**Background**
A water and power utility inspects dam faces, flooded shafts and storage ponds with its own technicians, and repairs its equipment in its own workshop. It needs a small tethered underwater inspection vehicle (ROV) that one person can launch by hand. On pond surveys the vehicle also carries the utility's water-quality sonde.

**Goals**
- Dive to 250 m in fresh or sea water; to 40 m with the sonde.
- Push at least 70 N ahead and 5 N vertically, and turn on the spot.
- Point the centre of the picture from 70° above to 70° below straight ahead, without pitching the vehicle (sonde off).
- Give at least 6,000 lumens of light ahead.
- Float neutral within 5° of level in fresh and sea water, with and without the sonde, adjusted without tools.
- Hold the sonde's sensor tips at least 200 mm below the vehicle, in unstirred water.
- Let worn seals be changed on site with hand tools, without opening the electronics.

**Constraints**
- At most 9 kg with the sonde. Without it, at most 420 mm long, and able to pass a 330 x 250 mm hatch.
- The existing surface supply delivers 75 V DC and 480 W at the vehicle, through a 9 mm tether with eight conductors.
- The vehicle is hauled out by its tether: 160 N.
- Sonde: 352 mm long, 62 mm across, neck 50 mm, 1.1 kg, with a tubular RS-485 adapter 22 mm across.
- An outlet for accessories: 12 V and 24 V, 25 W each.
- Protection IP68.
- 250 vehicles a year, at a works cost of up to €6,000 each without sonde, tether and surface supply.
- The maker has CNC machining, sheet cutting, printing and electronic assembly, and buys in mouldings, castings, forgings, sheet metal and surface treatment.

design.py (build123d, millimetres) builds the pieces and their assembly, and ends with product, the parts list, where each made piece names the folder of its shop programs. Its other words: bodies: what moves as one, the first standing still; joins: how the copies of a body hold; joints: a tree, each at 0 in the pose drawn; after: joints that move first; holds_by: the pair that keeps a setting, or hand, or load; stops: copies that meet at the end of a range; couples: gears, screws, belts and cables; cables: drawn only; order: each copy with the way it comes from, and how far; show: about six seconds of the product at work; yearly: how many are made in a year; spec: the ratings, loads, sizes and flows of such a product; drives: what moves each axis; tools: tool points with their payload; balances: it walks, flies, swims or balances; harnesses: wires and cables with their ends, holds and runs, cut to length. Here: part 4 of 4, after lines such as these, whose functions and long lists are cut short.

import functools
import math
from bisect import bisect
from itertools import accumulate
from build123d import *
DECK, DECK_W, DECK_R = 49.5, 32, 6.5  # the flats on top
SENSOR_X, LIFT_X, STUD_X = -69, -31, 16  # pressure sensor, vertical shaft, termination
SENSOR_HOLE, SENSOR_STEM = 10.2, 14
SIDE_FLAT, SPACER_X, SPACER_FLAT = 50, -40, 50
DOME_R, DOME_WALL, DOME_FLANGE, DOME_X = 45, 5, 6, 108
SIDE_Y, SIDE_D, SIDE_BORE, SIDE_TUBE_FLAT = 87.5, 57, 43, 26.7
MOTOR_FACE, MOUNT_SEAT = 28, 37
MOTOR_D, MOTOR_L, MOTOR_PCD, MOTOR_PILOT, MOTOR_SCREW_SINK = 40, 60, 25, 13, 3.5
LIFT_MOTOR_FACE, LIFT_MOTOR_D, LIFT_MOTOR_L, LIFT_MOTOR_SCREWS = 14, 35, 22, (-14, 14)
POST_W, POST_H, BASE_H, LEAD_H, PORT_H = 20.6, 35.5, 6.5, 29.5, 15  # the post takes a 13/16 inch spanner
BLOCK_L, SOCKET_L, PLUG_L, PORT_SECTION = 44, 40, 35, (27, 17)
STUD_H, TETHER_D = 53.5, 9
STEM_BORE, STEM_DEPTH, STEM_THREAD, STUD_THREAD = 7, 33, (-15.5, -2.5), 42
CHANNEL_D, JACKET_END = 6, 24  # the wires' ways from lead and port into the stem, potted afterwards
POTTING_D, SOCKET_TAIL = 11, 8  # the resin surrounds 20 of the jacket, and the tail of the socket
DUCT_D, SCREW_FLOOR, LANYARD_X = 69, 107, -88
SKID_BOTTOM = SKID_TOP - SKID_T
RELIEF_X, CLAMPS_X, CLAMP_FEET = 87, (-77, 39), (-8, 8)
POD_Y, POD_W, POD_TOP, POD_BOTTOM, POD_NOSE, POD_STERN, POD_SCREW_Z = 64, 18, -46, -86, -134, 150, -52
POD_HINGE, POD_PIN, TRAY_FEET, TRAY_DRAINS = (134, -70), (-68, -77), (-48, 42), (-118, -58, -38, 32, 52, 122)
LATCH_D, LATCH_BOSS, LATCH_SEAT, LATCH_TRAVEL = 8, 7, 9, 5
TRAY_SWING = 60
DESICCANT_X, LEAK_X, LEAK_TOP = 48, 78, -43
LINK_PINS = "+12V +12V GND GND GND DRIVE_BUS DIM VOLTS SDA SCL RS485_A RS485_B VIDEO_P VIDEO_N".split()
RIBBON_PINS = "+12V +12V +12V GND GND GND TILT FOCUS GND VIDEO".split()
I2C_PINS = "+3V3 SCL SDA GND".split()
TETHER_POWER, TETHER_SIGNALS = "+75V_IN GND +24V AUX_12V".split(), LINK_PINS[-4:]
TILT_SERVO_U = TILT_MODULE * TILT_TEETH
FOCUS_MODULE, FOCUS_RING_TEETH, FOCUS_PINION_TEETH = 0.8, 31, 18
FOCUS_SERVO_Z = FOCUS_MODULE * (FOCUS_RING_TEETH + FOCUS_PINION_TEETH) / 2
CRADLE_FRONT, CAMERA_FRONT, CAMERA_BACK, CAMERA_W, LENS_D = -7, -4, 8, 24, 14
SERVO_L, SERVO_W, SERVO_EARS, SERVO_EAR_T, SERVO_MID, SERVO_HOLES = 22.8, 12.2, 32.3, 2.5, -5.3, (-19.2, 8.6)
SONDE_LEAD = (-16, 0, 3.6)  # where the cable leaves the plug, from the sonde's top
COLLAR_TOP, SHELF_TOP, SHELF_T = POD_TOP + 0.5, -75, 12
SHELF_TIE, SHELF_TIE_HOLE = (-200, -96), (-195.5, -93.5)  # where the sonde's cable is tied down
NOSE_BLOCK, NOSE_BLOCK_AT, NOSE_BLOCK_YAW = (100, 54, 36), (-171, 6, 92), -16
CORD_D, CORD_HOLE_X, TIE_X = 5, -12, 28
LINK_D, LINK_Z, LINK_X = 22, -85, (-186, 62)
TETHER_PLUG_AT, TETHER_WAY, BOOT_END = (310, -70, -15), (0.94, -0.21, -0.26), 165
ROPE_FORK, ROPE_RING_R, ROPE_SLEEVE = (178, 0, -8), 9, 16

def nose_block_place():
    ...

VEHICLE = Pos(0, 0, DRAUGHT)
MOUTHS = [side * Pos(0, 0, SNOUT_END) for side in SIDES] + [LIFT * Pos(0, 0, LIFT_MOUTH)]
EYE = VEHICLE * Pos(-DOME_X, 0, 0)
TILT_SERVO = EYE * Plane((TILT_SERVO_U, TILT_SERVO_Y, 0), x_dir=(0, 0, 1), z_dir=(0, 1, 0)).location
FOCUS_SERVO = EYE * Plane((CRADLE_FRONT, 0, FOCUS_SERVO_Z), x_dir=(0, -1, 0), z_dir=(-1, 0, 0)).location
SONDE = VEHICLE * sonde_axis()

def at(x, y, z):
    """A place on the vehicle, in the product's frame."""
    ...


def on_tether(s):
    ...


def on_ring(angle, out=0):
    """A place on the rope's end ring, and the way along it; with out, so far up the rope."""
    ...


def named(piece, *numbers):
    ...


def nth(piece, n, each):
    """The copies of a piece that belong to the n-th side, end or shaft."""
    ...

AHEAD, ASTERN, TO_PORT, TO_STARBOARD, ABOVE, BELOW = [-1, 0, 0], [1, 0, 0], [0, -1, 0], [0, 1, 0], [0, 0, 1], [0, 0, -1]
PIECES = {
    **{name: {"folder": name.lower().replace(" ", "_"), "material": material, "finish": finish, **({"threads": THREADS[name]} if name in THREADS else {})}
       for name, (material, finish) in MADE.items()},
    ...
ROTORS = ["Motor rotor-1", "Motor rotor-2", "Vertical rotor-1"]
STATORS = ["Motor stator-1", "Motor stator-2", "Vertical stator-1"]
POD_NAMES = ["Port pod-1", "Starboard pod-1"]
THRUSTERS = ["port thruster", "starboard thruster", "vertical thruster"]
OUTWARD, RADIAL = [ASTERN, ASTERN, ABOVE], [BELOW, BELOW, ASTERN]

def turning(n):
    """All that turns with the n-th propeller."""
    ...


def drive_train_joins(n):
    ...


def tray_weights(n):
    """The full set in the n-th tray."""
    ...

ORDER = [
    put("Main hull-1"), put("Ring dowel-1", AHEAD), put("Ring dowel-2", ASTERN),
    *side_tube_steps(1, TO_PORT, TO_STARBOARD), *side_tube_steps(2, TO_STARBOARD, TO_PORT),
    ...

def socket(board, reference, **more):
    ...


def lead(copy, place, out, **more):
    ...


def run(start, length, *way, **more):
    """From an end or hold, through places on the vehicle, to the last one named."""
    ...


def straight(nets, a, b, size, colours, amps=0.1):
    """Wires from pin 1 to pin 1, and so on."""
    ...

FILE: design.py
def side_harnesses(n, name, net, side):
    """Through the hole in one side's spacer to two inline plugs: motor and lamp are changed without opening the main hull.
    Both halves of each pair reach out of the lamp's end of the tube; the motor's lead hangs unplugged while its cone is screwed in."""
    y, back, phases = side * SIDE_Y, MOTOR_FACE - MOTOR_L, [f"{net}_{phase}" for phase in "WVU"]
    motor_pair, lamp_pair = {"by": "MR30", "at": at(-63, y + side * 4, -15), "row": TO_STARBOARD}, {"by": "JST SM 3", "at": at(-64, y + side * 4, 14), "row": TO_STARBOARD}
    return [{"name": f"{name} side", "after": f"Tube screw-{2 * n}",
             "ends": {"plug": socket("Power", f"J{n + 1}", fitted_in_place=True, keyed="reaches only its own side"),
                      "motor": {**motor_pair, "out": AHEAD, "mates": f"{name} motor.plug"}, "lamp": {**lamp_pair, "out": ASTERN, "mates": f"{name} lamp.plug"}},
             "holds": {"fork": {"at": at(SPACER_X, y - side * 16, 0), "along": [0, side, 0]},
                       "wall": {"by": "tape", "on": "Main hull-1", "at": at(-5, side * 39.5, 18), "along": AHEAD}},
             "runs": [run("plug", 136, (72, side * 24, 24), (20, side * 36, 20), "wall", cover="braid"),
                      run("wall", 80, (-22, side * 32, 10), (SPACER_X + 3, side * 35, 1), (SPACER_X, side * 46, 0), (SPACER_X, side * 64, 0), "fork", cover="braid"),
                      run("fork", 85, (-55, y - side * 13, -5), (-84, y - side * 8, -10), "motor"),
                      run("fork", 90, (-56, y - side * 15, 5), (-70, y - side * 12, 12), (-54, y - side * 9, 17), (-40, y - side * 3, 16), "lamp")],
             "wires": straight(phases, "plug", "motor", "AWG20 silicone", "blue yellow brown", 1.9)
             + [[f"{net}_75V", "plug.4", "lamp.1", "AWG22 silicone red", 1.5], [f"{net}_LAMP", "plug.5", "lamp.2", "AWG22 silicone black", 1.5],
                [f"{net}_HOT", "plug.6", "lamp.3", "AWG26 PTFE white", 0.1]]},
            {"name": f"{name} motor", "after": f"@cone {n}",
             "ends": {"plug": {**motor_pair, "out": ASTERN, "mates": f"{name} side.motor"}, "motor": lead(STATORS[n - 1], (back, y + side * 12, 4), AHEAD)},
             "runs": [run("plug", 115, (-41, y + side * 11, -14), (-56, y + side * 18, -10), (-77, y + side * 18, -2), (-56, y + side * 15, 4), "motor")],
             "wires": straight(phases, "plug", "motor", "AWG20 silicone", "blue yellow brown", 1.9)},
            {"name": f"{name} lamp", "after": f"Lamp mount-{n}",
             "ends": {"plug": {**lamp_pair, "out": AHEAD, "mates": f"{name} side.lamp"}, "lamp": {"board": f"Lamp board-{n}", "ref": "J1", "out": ASTERN}},
             "runs": [run("plug", 40, "lamp", cover="sleeve")],
             "wires": straight([f"{net}_75V>LAMP_P", f"{net}_LAMP>LAMP_N"], "plug", "lamp", "AWG22 silicone", "red black", 1.5) + [[f"{net}_HOT>HOT", "plug.3", "lamp.3", "AWG26 PTFE white", 0.1]]}]


STEM_MOUTH = DECK + STEM_THREAD[0]
# Pairs: video (1, 2), power (3, 5), spare (4, 6), RS-485 (7, 8). The aramid member is moulded into the socket's eye.
TETHER_CABLE = "4x2x0.5 twisted pair flex PUR cable with aramid member and foamed jacket"
SONDE_CABLE = "2x2x0.25 twisted pair flex PUR cable"
TETHER_CORES = [["VIDEO_N", "1", "1", "white", 0.1], ["VIDEO_P", "2", "2", "yellow", 0.1], ["+75V_IN", "3", "3", "red 1.5 mm2", 6.4], ["SPARE_P", "4", "4", "blue", 0.1],
                ["GND", "5", "5", "black 1.5 mm2", 6.4], ["SPARE_N", "6", "6", "grey", 0.1], ["RS485_A", "7", "7", "green", 0.1], ["RS485_B", "8", "8", "brown", 0.1]]
PORT_PAIR = {"by": "Micro-Fit 2x5", "at": at(56, 16, 24), "row": TO_STARBOARD, "fitted_in_place": True, "after": "Penetrator nut-1"}
PORT_WIRES = [("GND", "jacket.5", 5, "AWG20 etched PTFE black", 3.75), ("+24V", "power.3", 3, "AWG26 etched PTFE orange", 1.25), ("AUX_12V", "power.4", 9, "AWG24 etched PTFE violet", 2.5),
              *[(net, f"jacket.{pin}", pin, f"AWG28 etched PTFE {colour}", amps) for net, _, pin, colour, amps in TETHER_CORES if net.startswith(("VIDEO", "SPARE", "RS485"))]]

# Rails: 75 V, 6.4 A comes down the tether to the power board's 8 A fuse. That board makes 24 V 1.25 A and 12 V 2.5 A for the accessory port, and apart from them
# 12 V 1 A for the vehicle; it and the processor board each make their 3.3 V, the camera board the servos' 5 V. All parts on the 75 V rail bear 100 V, and a brake chopper holds it under 83.
# Branches: a 2 A fuse for each lamp, a 1 A fuse for the vehicle's 12 V, a 2 A fuse for the port's 24 V and a 3 A fuse for its 12 V.
# Each thruster has a three-phase bridge on the power board and commutates by back EMF (port side, starboard side, vertical motor); each lamp a 1.5 A driver
# (port side, starboard side). Camera and servos hang on the ribbon, depth sensor and compass on I2C, the leak probe on the processor board.
# A thermistor in each lamp turns it down when hot. There are no brakes, encoders or fans.
# The stop is the main switch of the surface panel, which cuts the tether's supply. That supply floats, watched by the panel's insulation monitor: the hull has no earth.
# Motors, lamps and drivers give their heat to the water through mounts and heat sink; in air they run only briefly.
HARNESSES = [
    *side_harnesses(1, "Port", "PORT", -1), *side_harnesses(2, "Starboard", "STBD", 1),
    {"name": "Vertical motor", "after": "Vertical mount-1",
     "ends": {"plug": socket("Power", "J4", fitted_in_place=True), "motor": lead("Vertical stator-1", (LIFT_X + LIFT_MOTOR_D / 2, 0, LIFT_MOTOR_FACE - 2.5), ASTERN, row=TO_STARBOARD)},
     "runs": [run("plug", 145, (72, 2, 22), (30, 8, 12), "motor", cover="twisted")],
     "wires": straight(["LIFT_W", "LIFT_V", "LIFT_U"], "plug", "motor", "AWG20 silicone", "blue yellow brown", 0.5)},
    {"name": "Termination", "after": "Tether plug-1",
     "ends": {"power": socket("Power", "J1", fitted_in_place=True, after="@electronics"), "signals": socket("Power", "J5", fitted_in_place=True, after="@electronics"),
              "plug": {"on": "Tether plug-1", "by": "mould", "at": on_tether(0), "out": [-v for v in TETHER_WAY]},
              "jacket": {"on": "Termination block-1", "by": "strip", "at": at(STUD_X + JACKET_END, 0, DECK + LEAD_H), "along": AHEAD},
              "branch": {**PORT_PAIR, "out": ASTERN, "mates": "Accessory port.branch"}},
     "holds": {"fork": {"at": at(45, -6, 22), "along": ASTERN}},
     "runs": [run("plug", 335, (262, -66, 12), (228, -56, 52), (183, -30, 56), (115, -7, 78), (STUD_X + BLOCK_L, 0, DECK + LEAD_H), "jacket"),
              run("jacket", 108, (STUD_X + 4, 0, DECK + LEAD_H), (STUD_X - 1.6, 0, DECK + LEAD_H - 5), (STUD_X - 1.6, 0, STEM_MOUTH), (STUD_X + 4, -4, 23), "fork"),
              run("fork", 110, (80, -9, 32), "power"), run("fork", 115, (85, 0, 28), "signals", cover="twisted"), run("fork", 75, (85, 4, 34), "branch")],
     "cables": [{"kind": TETHER_CABLE, "d": TETHER_D, "from": "plug", "to": "jacket", "cores": TETHER_CORES}],
     "wires": [["+75V_IN", "jacket.3", "power.1", "AWG18 etched PTFE red", 6.4], ["GND", "jacket.5", "power.2", "AWG18 etched PTFE black", 6.4]]
     + [[net, f"jacket.{pin}", f"signals.{TETHER_SIGNALS.index(net) + 1}", f"AWG28 etched PTFE {colour}", amps] for net, _, pin, colour, amps in TETHER_CORES if net in TETHER_SIGNALS]
     + [[net, source, f"branch.{n}", wire, amps] for n, (net, source, _, wire, amps) in enumerate(PORT_WIRES, 1)]},
    {"name": "Accessory port", "after": "Tether plug-1",
     "ends": {"port": {"on": "Accessory socket-1", "by": "mould", "at": at(STUD_X + BLOCK_L - SOCKET_TAIL, 0, DECK + PORT_H), "out": AHEAD},
              "branch": {**PORT_PAIR, "out": AHEAD, "mates": "Termination.branch"}},
     "runs": [run("port", 195, (STUD_X + 6, 0, DECK + PORT_H), (STUD_X + 2, 0, DECK + PORT_H - 5), (STUD_X + 2, 0, STEM_MOUTH), (26, 6, 24), (36, 14, 33), (20, 20, 33), (2, 19, 24), (12, 18, 12), (32, 17, 20), "branch")],
     "wires": [[net, f"branch.{n}", f"port.{pin}", wire, amps] for n, (net, _, pin, wire, amps) in enumerate(PORT_WIRES, 1)]},

    {"name": "Depth sensor", "after": "Sensor nut-1",
     "ends": {"plug": socket("Power", "J6"), "sensor": lead("Pressure sensor-1", (SENSOR_X, 0, DECK - SENSOR_STEM), BELOW)},
     "holds": {"wall": {"by": "tape", "on": "Main hull-1", "at": at(10, -25, 37), "along": ASTERN}},
     "runs": [run("sensor", 100, (-62, -14, 29), (LIFT_X, -26, 31), "wall", cover="twisted"), run("wall", 150, (50, -20, 35), (88, -22, 26), "plug", cover="twisted")],
     "wires": straight(I2C_PINS, "plug", "sensor", "AWG28 silicone", "red green white black")},
    {"name": "Leak probe", "after": "Leak probe-1",
     "ends": {"plug": socket("Processor", "J4"), "probe": lead("Leak probe-1", (LEAK_X, 0, LEAK_TOP), ABOVE)},
     "runs": [run("probe", 90, (74, 12, -37), (70, 24, -33), (88, 24, -32), (92, 14, -33), "plug", cover="twisted")],
     "wires": straight(["LEAK", "GND"], "plug", "probe", "AWG28 silicone", "white black")},
    {"name": "Board link", "after": "Processor screw-1",
     "ends": {"power": socket("Power", "J7"), "processor": socket("Processor", "J1")},
     "runs": [run("power", 50, (-24, 26, -17), "processor")],
     "wires": straight(LINK_PINS, "power", "processor", "AWG28 silicone", "red red black black black blue orange violet white grey green brown yellow white", 0.4)},
    {"name": "Compass", "after": "Processor screw-1",
     "ends": {"processor": socket("Processor", "J3"), "compass": socket("Compass", "J1")},
     "runs": [run("processor", 80, (92, -18, -24), (96, 14, -28), "compass")],
     "wires": straight(I2C_PINS, "processor", "compass", "AWG28 silicone", "red green white black")},
    {"name": "Camera ribbon", "after": "Processor screw-1",
     "ends": {"processor": socket("Processor", "J2"), "camera": socket("Camera", "J1")},
     "runs": [run("processor", 170, (-22, -6, -29), (-8, -5, -34), (18, -5, -37), (-8, -4, -42), (-36, 0, -40), "camera")],
     "cables": [{"kind": "FFC 10-way 0.5 pitch", "d": 0.15, "from": "processor", "to": "camera",
                 "cores": [[net, str(n), str(n), "white", 0.2] for n, net in enumerate(RIBBON_PINS, 1)]}]},
    {"name": "Camera lead", "after": "Camera board screw-1",
     "ends": {"plug": socket("Camera", "J2"), "camera": lead("Camera-1", (CAMERA_BACK - DOME_X, -6, 0), ASTERN)},
     "runs": [run("camera", 74, (20 - DOME_X, -12, 4), "plug")],
     "wires": straight(["+12V", "GND", "VIDEO"], "plug", "camera", "AWG30 silicone", "red black yellow")},
    {"name": "Focus servo lead", "after": "Camera board screw-1",
     "ends": {"plug": socket("Camera", "J3", keyed="yellow mark"), "servo": lead("Servo case-2", (5 - DOME_X, -SERVO_W / 2, FOCUS_SERVO_Z), TO_PORT)},
     "runs": [run("servo", 75, (12 - DOME_X, -19, 18), (36 - DOME_X, -19, 10), "plug")],
     "wires": straight(["GND", "+5V", "FOCUS"], "plug", "servo", "AWG30 silicone", "brown red orange", 0.4)},
    {"name": "Tilt servo lead", "after": "Camera board screw-1",
     "ends": {"plug": socket("Camera", "J4", keyed="white mark"), "servo": lead("Servo case-1", (TILT_SERVO_U - DOME_X, -2, SERVO_W / 2), ABOVE)},
     "runs": [run("servo", 50, (45 - DOME_X, -9, 12), "plug")],
     "wires": straight(["GND", "+5V", "TILT"], "plug", "servo", "AWG30 silicone", "brown red orange", 0.4)},
    {"name": "Tether", "after": "Tether socket-1",
     "ends": {"socket": {"on": "Tether socket-1", "by": "mould", "at": on_tether(BOOT_END), "out": list(TETHER_WAY)}, "surface": {"by": "open", "at": at(642, -78, -34), "out": [-1, -0.2, -0.2]}},
     "runs": [run("socket", 215, "surface")],
     "cables": [{"kind": TETHER_CABLE, "d": TETHER_D, "from": "socket", "to": "surface", "cores": TETHER_CORES}]},
    {"name": "Sonde link cable", "after": "Accessory plug-1",
     "ends": {"plug": {"on": "Accessory plug-1", "by": "mould", "at": at(STUD_X + BLOCK_L + SOCKET_L + PLUG_L + 15, 0, DECK + PORT_H), "out": ASTERN},
              "link": {"on": "Sonde link-1", "by": "mould", "at": at(LINK_X[1], 0, LINK_Z), "out": ASTERN}},
     "runs": [run("plug", 485, (232, 25, 20), (287, 25, -10), (319, 12, -35), (286, 8, -64), (210, 8, -69), "link")],
     "cables": [{"kind": SONDE_CABLE, "d": 6, "from": "plug", "to": "link",
                 "cores": [["GND", "5", "1", "black", 0.1], ["RS485_A", "7", "2", "green", 0.1], ["RS485_B", "8", "3", "brown", 0.1], ["AUX_12V", "9", "4", "red", 0.1]]}]},
    {"name": "Sonde cable", "after": "@sonde",
     "ends": {"sonde": {"on": "Sonde plug-1", "by": "mould", "at": list((SONDE * Pos(SONDE_LEAD)).position), "out": list(-Plane(SONDE).x_dir)},
              "link": {"on": "Sonde link-1", "by": "mould", "at": at(LINK_X[0], -15, -55), "out": TO_PORT}},
     "holds": {"tie": {"tie": "Sonde shelf-1", "at": at(*SHELF_TIE, SHELF_TOP + 2.6), "along": [-0.5, 0.87, 0]}},
     "runs": [run("sonde", 82, (-180, -114, -50), "tie"), run("tie", 95, (-204, -62, -64), "link")],
     "cables": [{"kind": SONDE_CABLE, "d": 5, "from": "sonde", "to": "link",
                 "cores": [[net, str(n), str(n), colour, 0.1] for n, (net, colour) in enumerate((("GND", "black"), ("SONDE_A", "green"), ("SONDE_B", "brown"), ("SONDE_12V", "red")), 1)]}]},
]
product = {
    "name": "Tethered inspection submersible with water-quality sonde",
    "yearly": 250,
    "pieces": PIECES,
    "bodies": {
        "hull": ["Main hull-1"],
        **{name: turning(n) for n, name in enumerate(THRUSTERS, 1)},
        "camera": ["Camera cradle-1", "Camera-1", "Camera cover-1", "Servo case-2", *named("Tilt pin", 1, 2), *named("Camera screw", 1, 2), *nth("Servo screw", 2, 2)],
        "tilt gear": ["Servo output-1", "Tilt gear-1", "Gear screw-1"],
        "lens": ["Lens-1", "Focus ring-1"],
        "focus pinion": ["Servo output-2", "Focus pinion-1", "Gear screw-2"],
        **{f"{side} tray": [f"Ballast tray-{n}", *tray_weights(n)] for n, side in enumerate(("port", "starboard"), 1)},
        "port pin": ["Latch plunger-1"], "starboard pin": ["Latch plunger-2"],
    },
    "joins": [
        *[join for n in (1, 2, 3) for join in drive_train_joins(n)],
        *[join for n in (1, 2) for join in ([f"Ring dowel-{n}", "Main hull-1", "press"], [f"Wire sleeve-{n}", f"Inner spacer-{n}", "glue"],
                                            [f"Lamp pad-{n}", f"Lamp mount-{n}", "glue"],
                                            [f"Tilt pin-{n}", "Camera cradle-1", "press"], [f"Hinge pin-{n}", POD_NAMES[n - 1], "press"],
                                            [f"Latch body-{n}", POD_NAMES[n - 1], "press"],
                                            [f"Accessory cap-{n}", "Sonde link-1", "clamp"], [f"Side block-{n}", "Sonde shelf-1", "glue"])],
        *[[weight, f"Ballast tray-{n}", "rests"] for n in (1, 2) for weight in tray_weights(n)],
        *[join for n in (1, 2) for strut in nth("Nozzle strut", n, 4) for join in ([strut, f"Nozzle hub-{n}", "press"], [strut, f"Nozzle-{n}", "press"])],
        ["Termination block-1", "Penetrator-1", "overmould"], ["Potting-1", "Penetrator-1", "glue"],
        ["Accessory socket-1", "Potting-1", "glue"], ["Accessory socket-1", "Termination block-1", "glue"],
        ["Accessory plug-1", "Accessory socket-1", "press"], ["Sonde plug-1", "Sonde-1", "press"],  # plugged by hand, and held by the rubber's grip on their pins
        ["Tether plug-1", "Tether socket-1", "press"],  # plugged by hand, and held by its screwed sleeve
        ["Desiccant-1", "Main hull-1", "glue"], ["Leak probe-1", "Main hull-1", "glue"],  # taped
        ["Splitter-1", "Penetrator-1", "press"], ["Thermal pad-1", "Heat sink-1", "glue"],
        ["Tilt gear-1", "Servo output-1", "press"], ["Focus pinion-1", "Servo output-2", "press"], ["Focus ring-1", "Lens-1", "glue"],
        ["Tail plug-1", "Float shell-1", "press"], ["Cover O-ring-1", "Float shell-1", "press"], ["Cover O-ring-1", "Recess cover-1", "press"],
        ["Relief insert-1", "Skid plate-1", "press"], ["Sonde collar-1", "Sonde-1", "clamp"],
        ["Lashing-1", "Float shell-1", "tie"], ["Lashing-1", "Nose block-1", "tie"], ["Block tie-1", "Nose block-1", "tie"],
    ],
    "joints": [
        *[{"name": name, "type": "hinge", "on": "hull", "moves": name, "at": list(mouth.position), "axis": out} for name, mouth, out in zip(THRUSTERS, MOUTHS, OUTWARD)],
        {"name": "tilt", "type": "hinge", "on": "hull", "moves": "camera", "at": list(EYE.position), "axis": TO_STARBOARD, "range": [-90, 90]},
        {"name": "tilt servo", "type": "hinge", "on": "hull", "moves": "tilt gear", "at": list(TILT_SERVO.position), "axis": TO_STARBOARD},
        {"name": "focus", "type": "hinge", "on": "camera", "moves": "lens", "at": list(EYE.position), "axis": AHEAD, "range": [-50, 50]},  # a thread of 0.5 pitch
        {"name": "focus servo", "type": "hinge", "on": "camera", "moves": "focus pinion", "at": list(FOCUS_SERVO.position), "axis": AHEAD},
        *[joint for n, side, y, inboard in ((1, "port", -POD_Y, TO_STARBOARD), (2, "starboard", POD_Y, TO_PORT)) for joint in (
            {"name": f"{side} release", "type": "slide", "on": "hull", "moves": f"{side} pin", "at": at(POD_PIN[0], y, POD_PIN[1]), "axis": inboard, "range": [0, LATCH_TRAVEL]},
            {"name": f"{side} ballast", "type": "hinge", "on": "hull", "moves": f"{side} tray", "at": at(POD_HINGE[0], y, POD_HINGE[1]), "axis": TO_PORT, "range": [0, TRAY_SWING],
             "after": {f"{side} release": LATCH_TRAVEL}, "holds_by": [f"Latch plunger-{n}", f"Ballast tray-{n}"]})],
    ],
    "stops": [{"joint": f"{side} ballast", "at": angle, "between": [f"Ballast tray-{n}", POD_NAMES[n - 1]]} for n, side in enumerate(("port", "starboard"), 1) for angle in (0, TRAY_SWING)],
    "couples": [{"follows": "tilt servo", "drive": "tilt", "ratio": -1, "between": ["Tilt gear-1", "Camera cradle-1"]},
                {"follows": "focus servo", "drive": "focus", "ratio": -FOCUS_RING_TEETH / FOCUS_PINION_TEETH, "between": ["Focus pinion-1", "Focus ring-1"]}],
    "drives": [
        *[{"joint": THRUSTERS[k], "by": [STATORS[k], ROTORS[k]], "rated": 0.4, "peak": 0.65, "speed": 18000} for k in (0, 1)],  # 40 N each
        {"joint": THRUSTERS[2], "by": [STATORS[2], ROTORS[2]], "rated": 0.08, "peak": 0.15, "speed": 21600},  # 6.5 N down
        {"joint": "tilt", "by": ["Servo case-1", "Servo output-1"], "rated": 0.06, "peak": 0.18, "speed": 300},
        {"joint": "focus", "by": ["Servo case-2", "Servo output-2"], "rated": 0.09, "peak": 0.28, "speed": 170},
    ],
    "tools": [{"on": "Lens-1", "at": at(-DOME_X - 29, 0, 0), "payload_kg": 0}],
    "balances": True,  # it swims
    "harnesses": HARNESSES,
    "cables": [
        {"d": 1.6, "finish": "black plastic", "through": [["hull", at(RELIEF_X + 18, 0, SKID_BOTTOM - 1.9), ASTERN], ["hull", at(*ROPE_FORK), [1, 0, 0.5]],  # strain relief: taut while the lead has 30 of slack
                                                           ["hull", at(260, -8, 0), [1, -0.25, -0.05]], on_ring(0, 1)]},
        {"d": 2, "finish": "black plastic", "through": [on_ring(angle) for angle in range(0, 361, 60)]},
        {"d": 4, "finish": "black plastic", "through": [on_ring(0, ROPE_SLEEVE), on_ring(0, 2)]},  # swaged sleeves at ring and fork
        {"d": 4.5, "finish": "black plastic", "through": [["hull", at(*Vector(ROPE_FORK) + Vector(0.9, 0, 0.35) * s), [0.9, 0, 0.35]] for s in (-1, ROPE_SLEEVE)]},
        {"d": 1.6, "finish": "black plastic", "through": [["hull", at(96, 0, DECK + 5), ASTERN], ["hull", at(122, 0, DECK + 4.5), [1, 0, -0.2]], ["hull", at(*ROPE_FORK), [0.5, 0, -1]]]},
        {"d": CORD_D, "finish": "#2447c8 fabric", "through": [["hull", at(LANYARD_X, 0, 113), [1, 0.3, 0.3]], ["hull", at(25, 22, 124), ASTERN],  # spare end of the lashing; the vehicle is lifted by its tether
                                                              ["hull", at(66, -16, 126), [0, -1, 0]], ["hull", at(25, -39, 123), [-1, 0.3, 0]], ["hull", at(LANYARD_X, -1, 113), [-1, 0.2, -0.3]]]},
        *[{"d": 2.5, "finish": "black plastic", "through": [["hull", list((VEHICLE * nose_block_place() * Pos(TIE_X, -NOSE_BLOCK[1] / 2 - 6, -12)).position), way],  # tails of the tie
                                                            ["hull", at(*end), way]]} for way, end in (([-1, -0.7, -0.6], (-222, -78, 25)), ([-0.7, -1, -0.7], (-198, -112, 10)))],
        {"d": 2.5, "finish": "black plastic", "through": [["hull", at(SHELF_TIE[0] - 4, SHELF_TIE[1] - 3, SHELF_TOP + 2), [-0.3, -1, -0.2]], ["hull", at(-184, -140, -95), [0.6, -0.7, -0.5]]]},  # tail of the cable's tie
    ],
    "order": ORDER,
    "show": [
        {"light": True, "seconds": 0.5},
        {"move": {"vertical thruster": 1080, "tilt": -70}, "seconds": 1.5},
        {"move": {"port thruster": 1440, "starboard thruster": -1440, "tilt": 60}, "seconds": 2, "steady": True},
        {"move": {"port thruster": 2160, "starboard thruster": -720, "vertical thruster": 0, "tilt": 0, "focus": 45}, "seconds": 2},
    ],
    "spec": {
        "grams": 7800,  # 6100 for the vehicle with full ballast, and an estimated 1700 for the survey kit
        "volts": 75, "watts": 480, "ip": 68,
        "loads": [{"on": "Rope eye-1", "newtons": 160, "way": ASTERN}],  # hauled out by its tether
    },
}
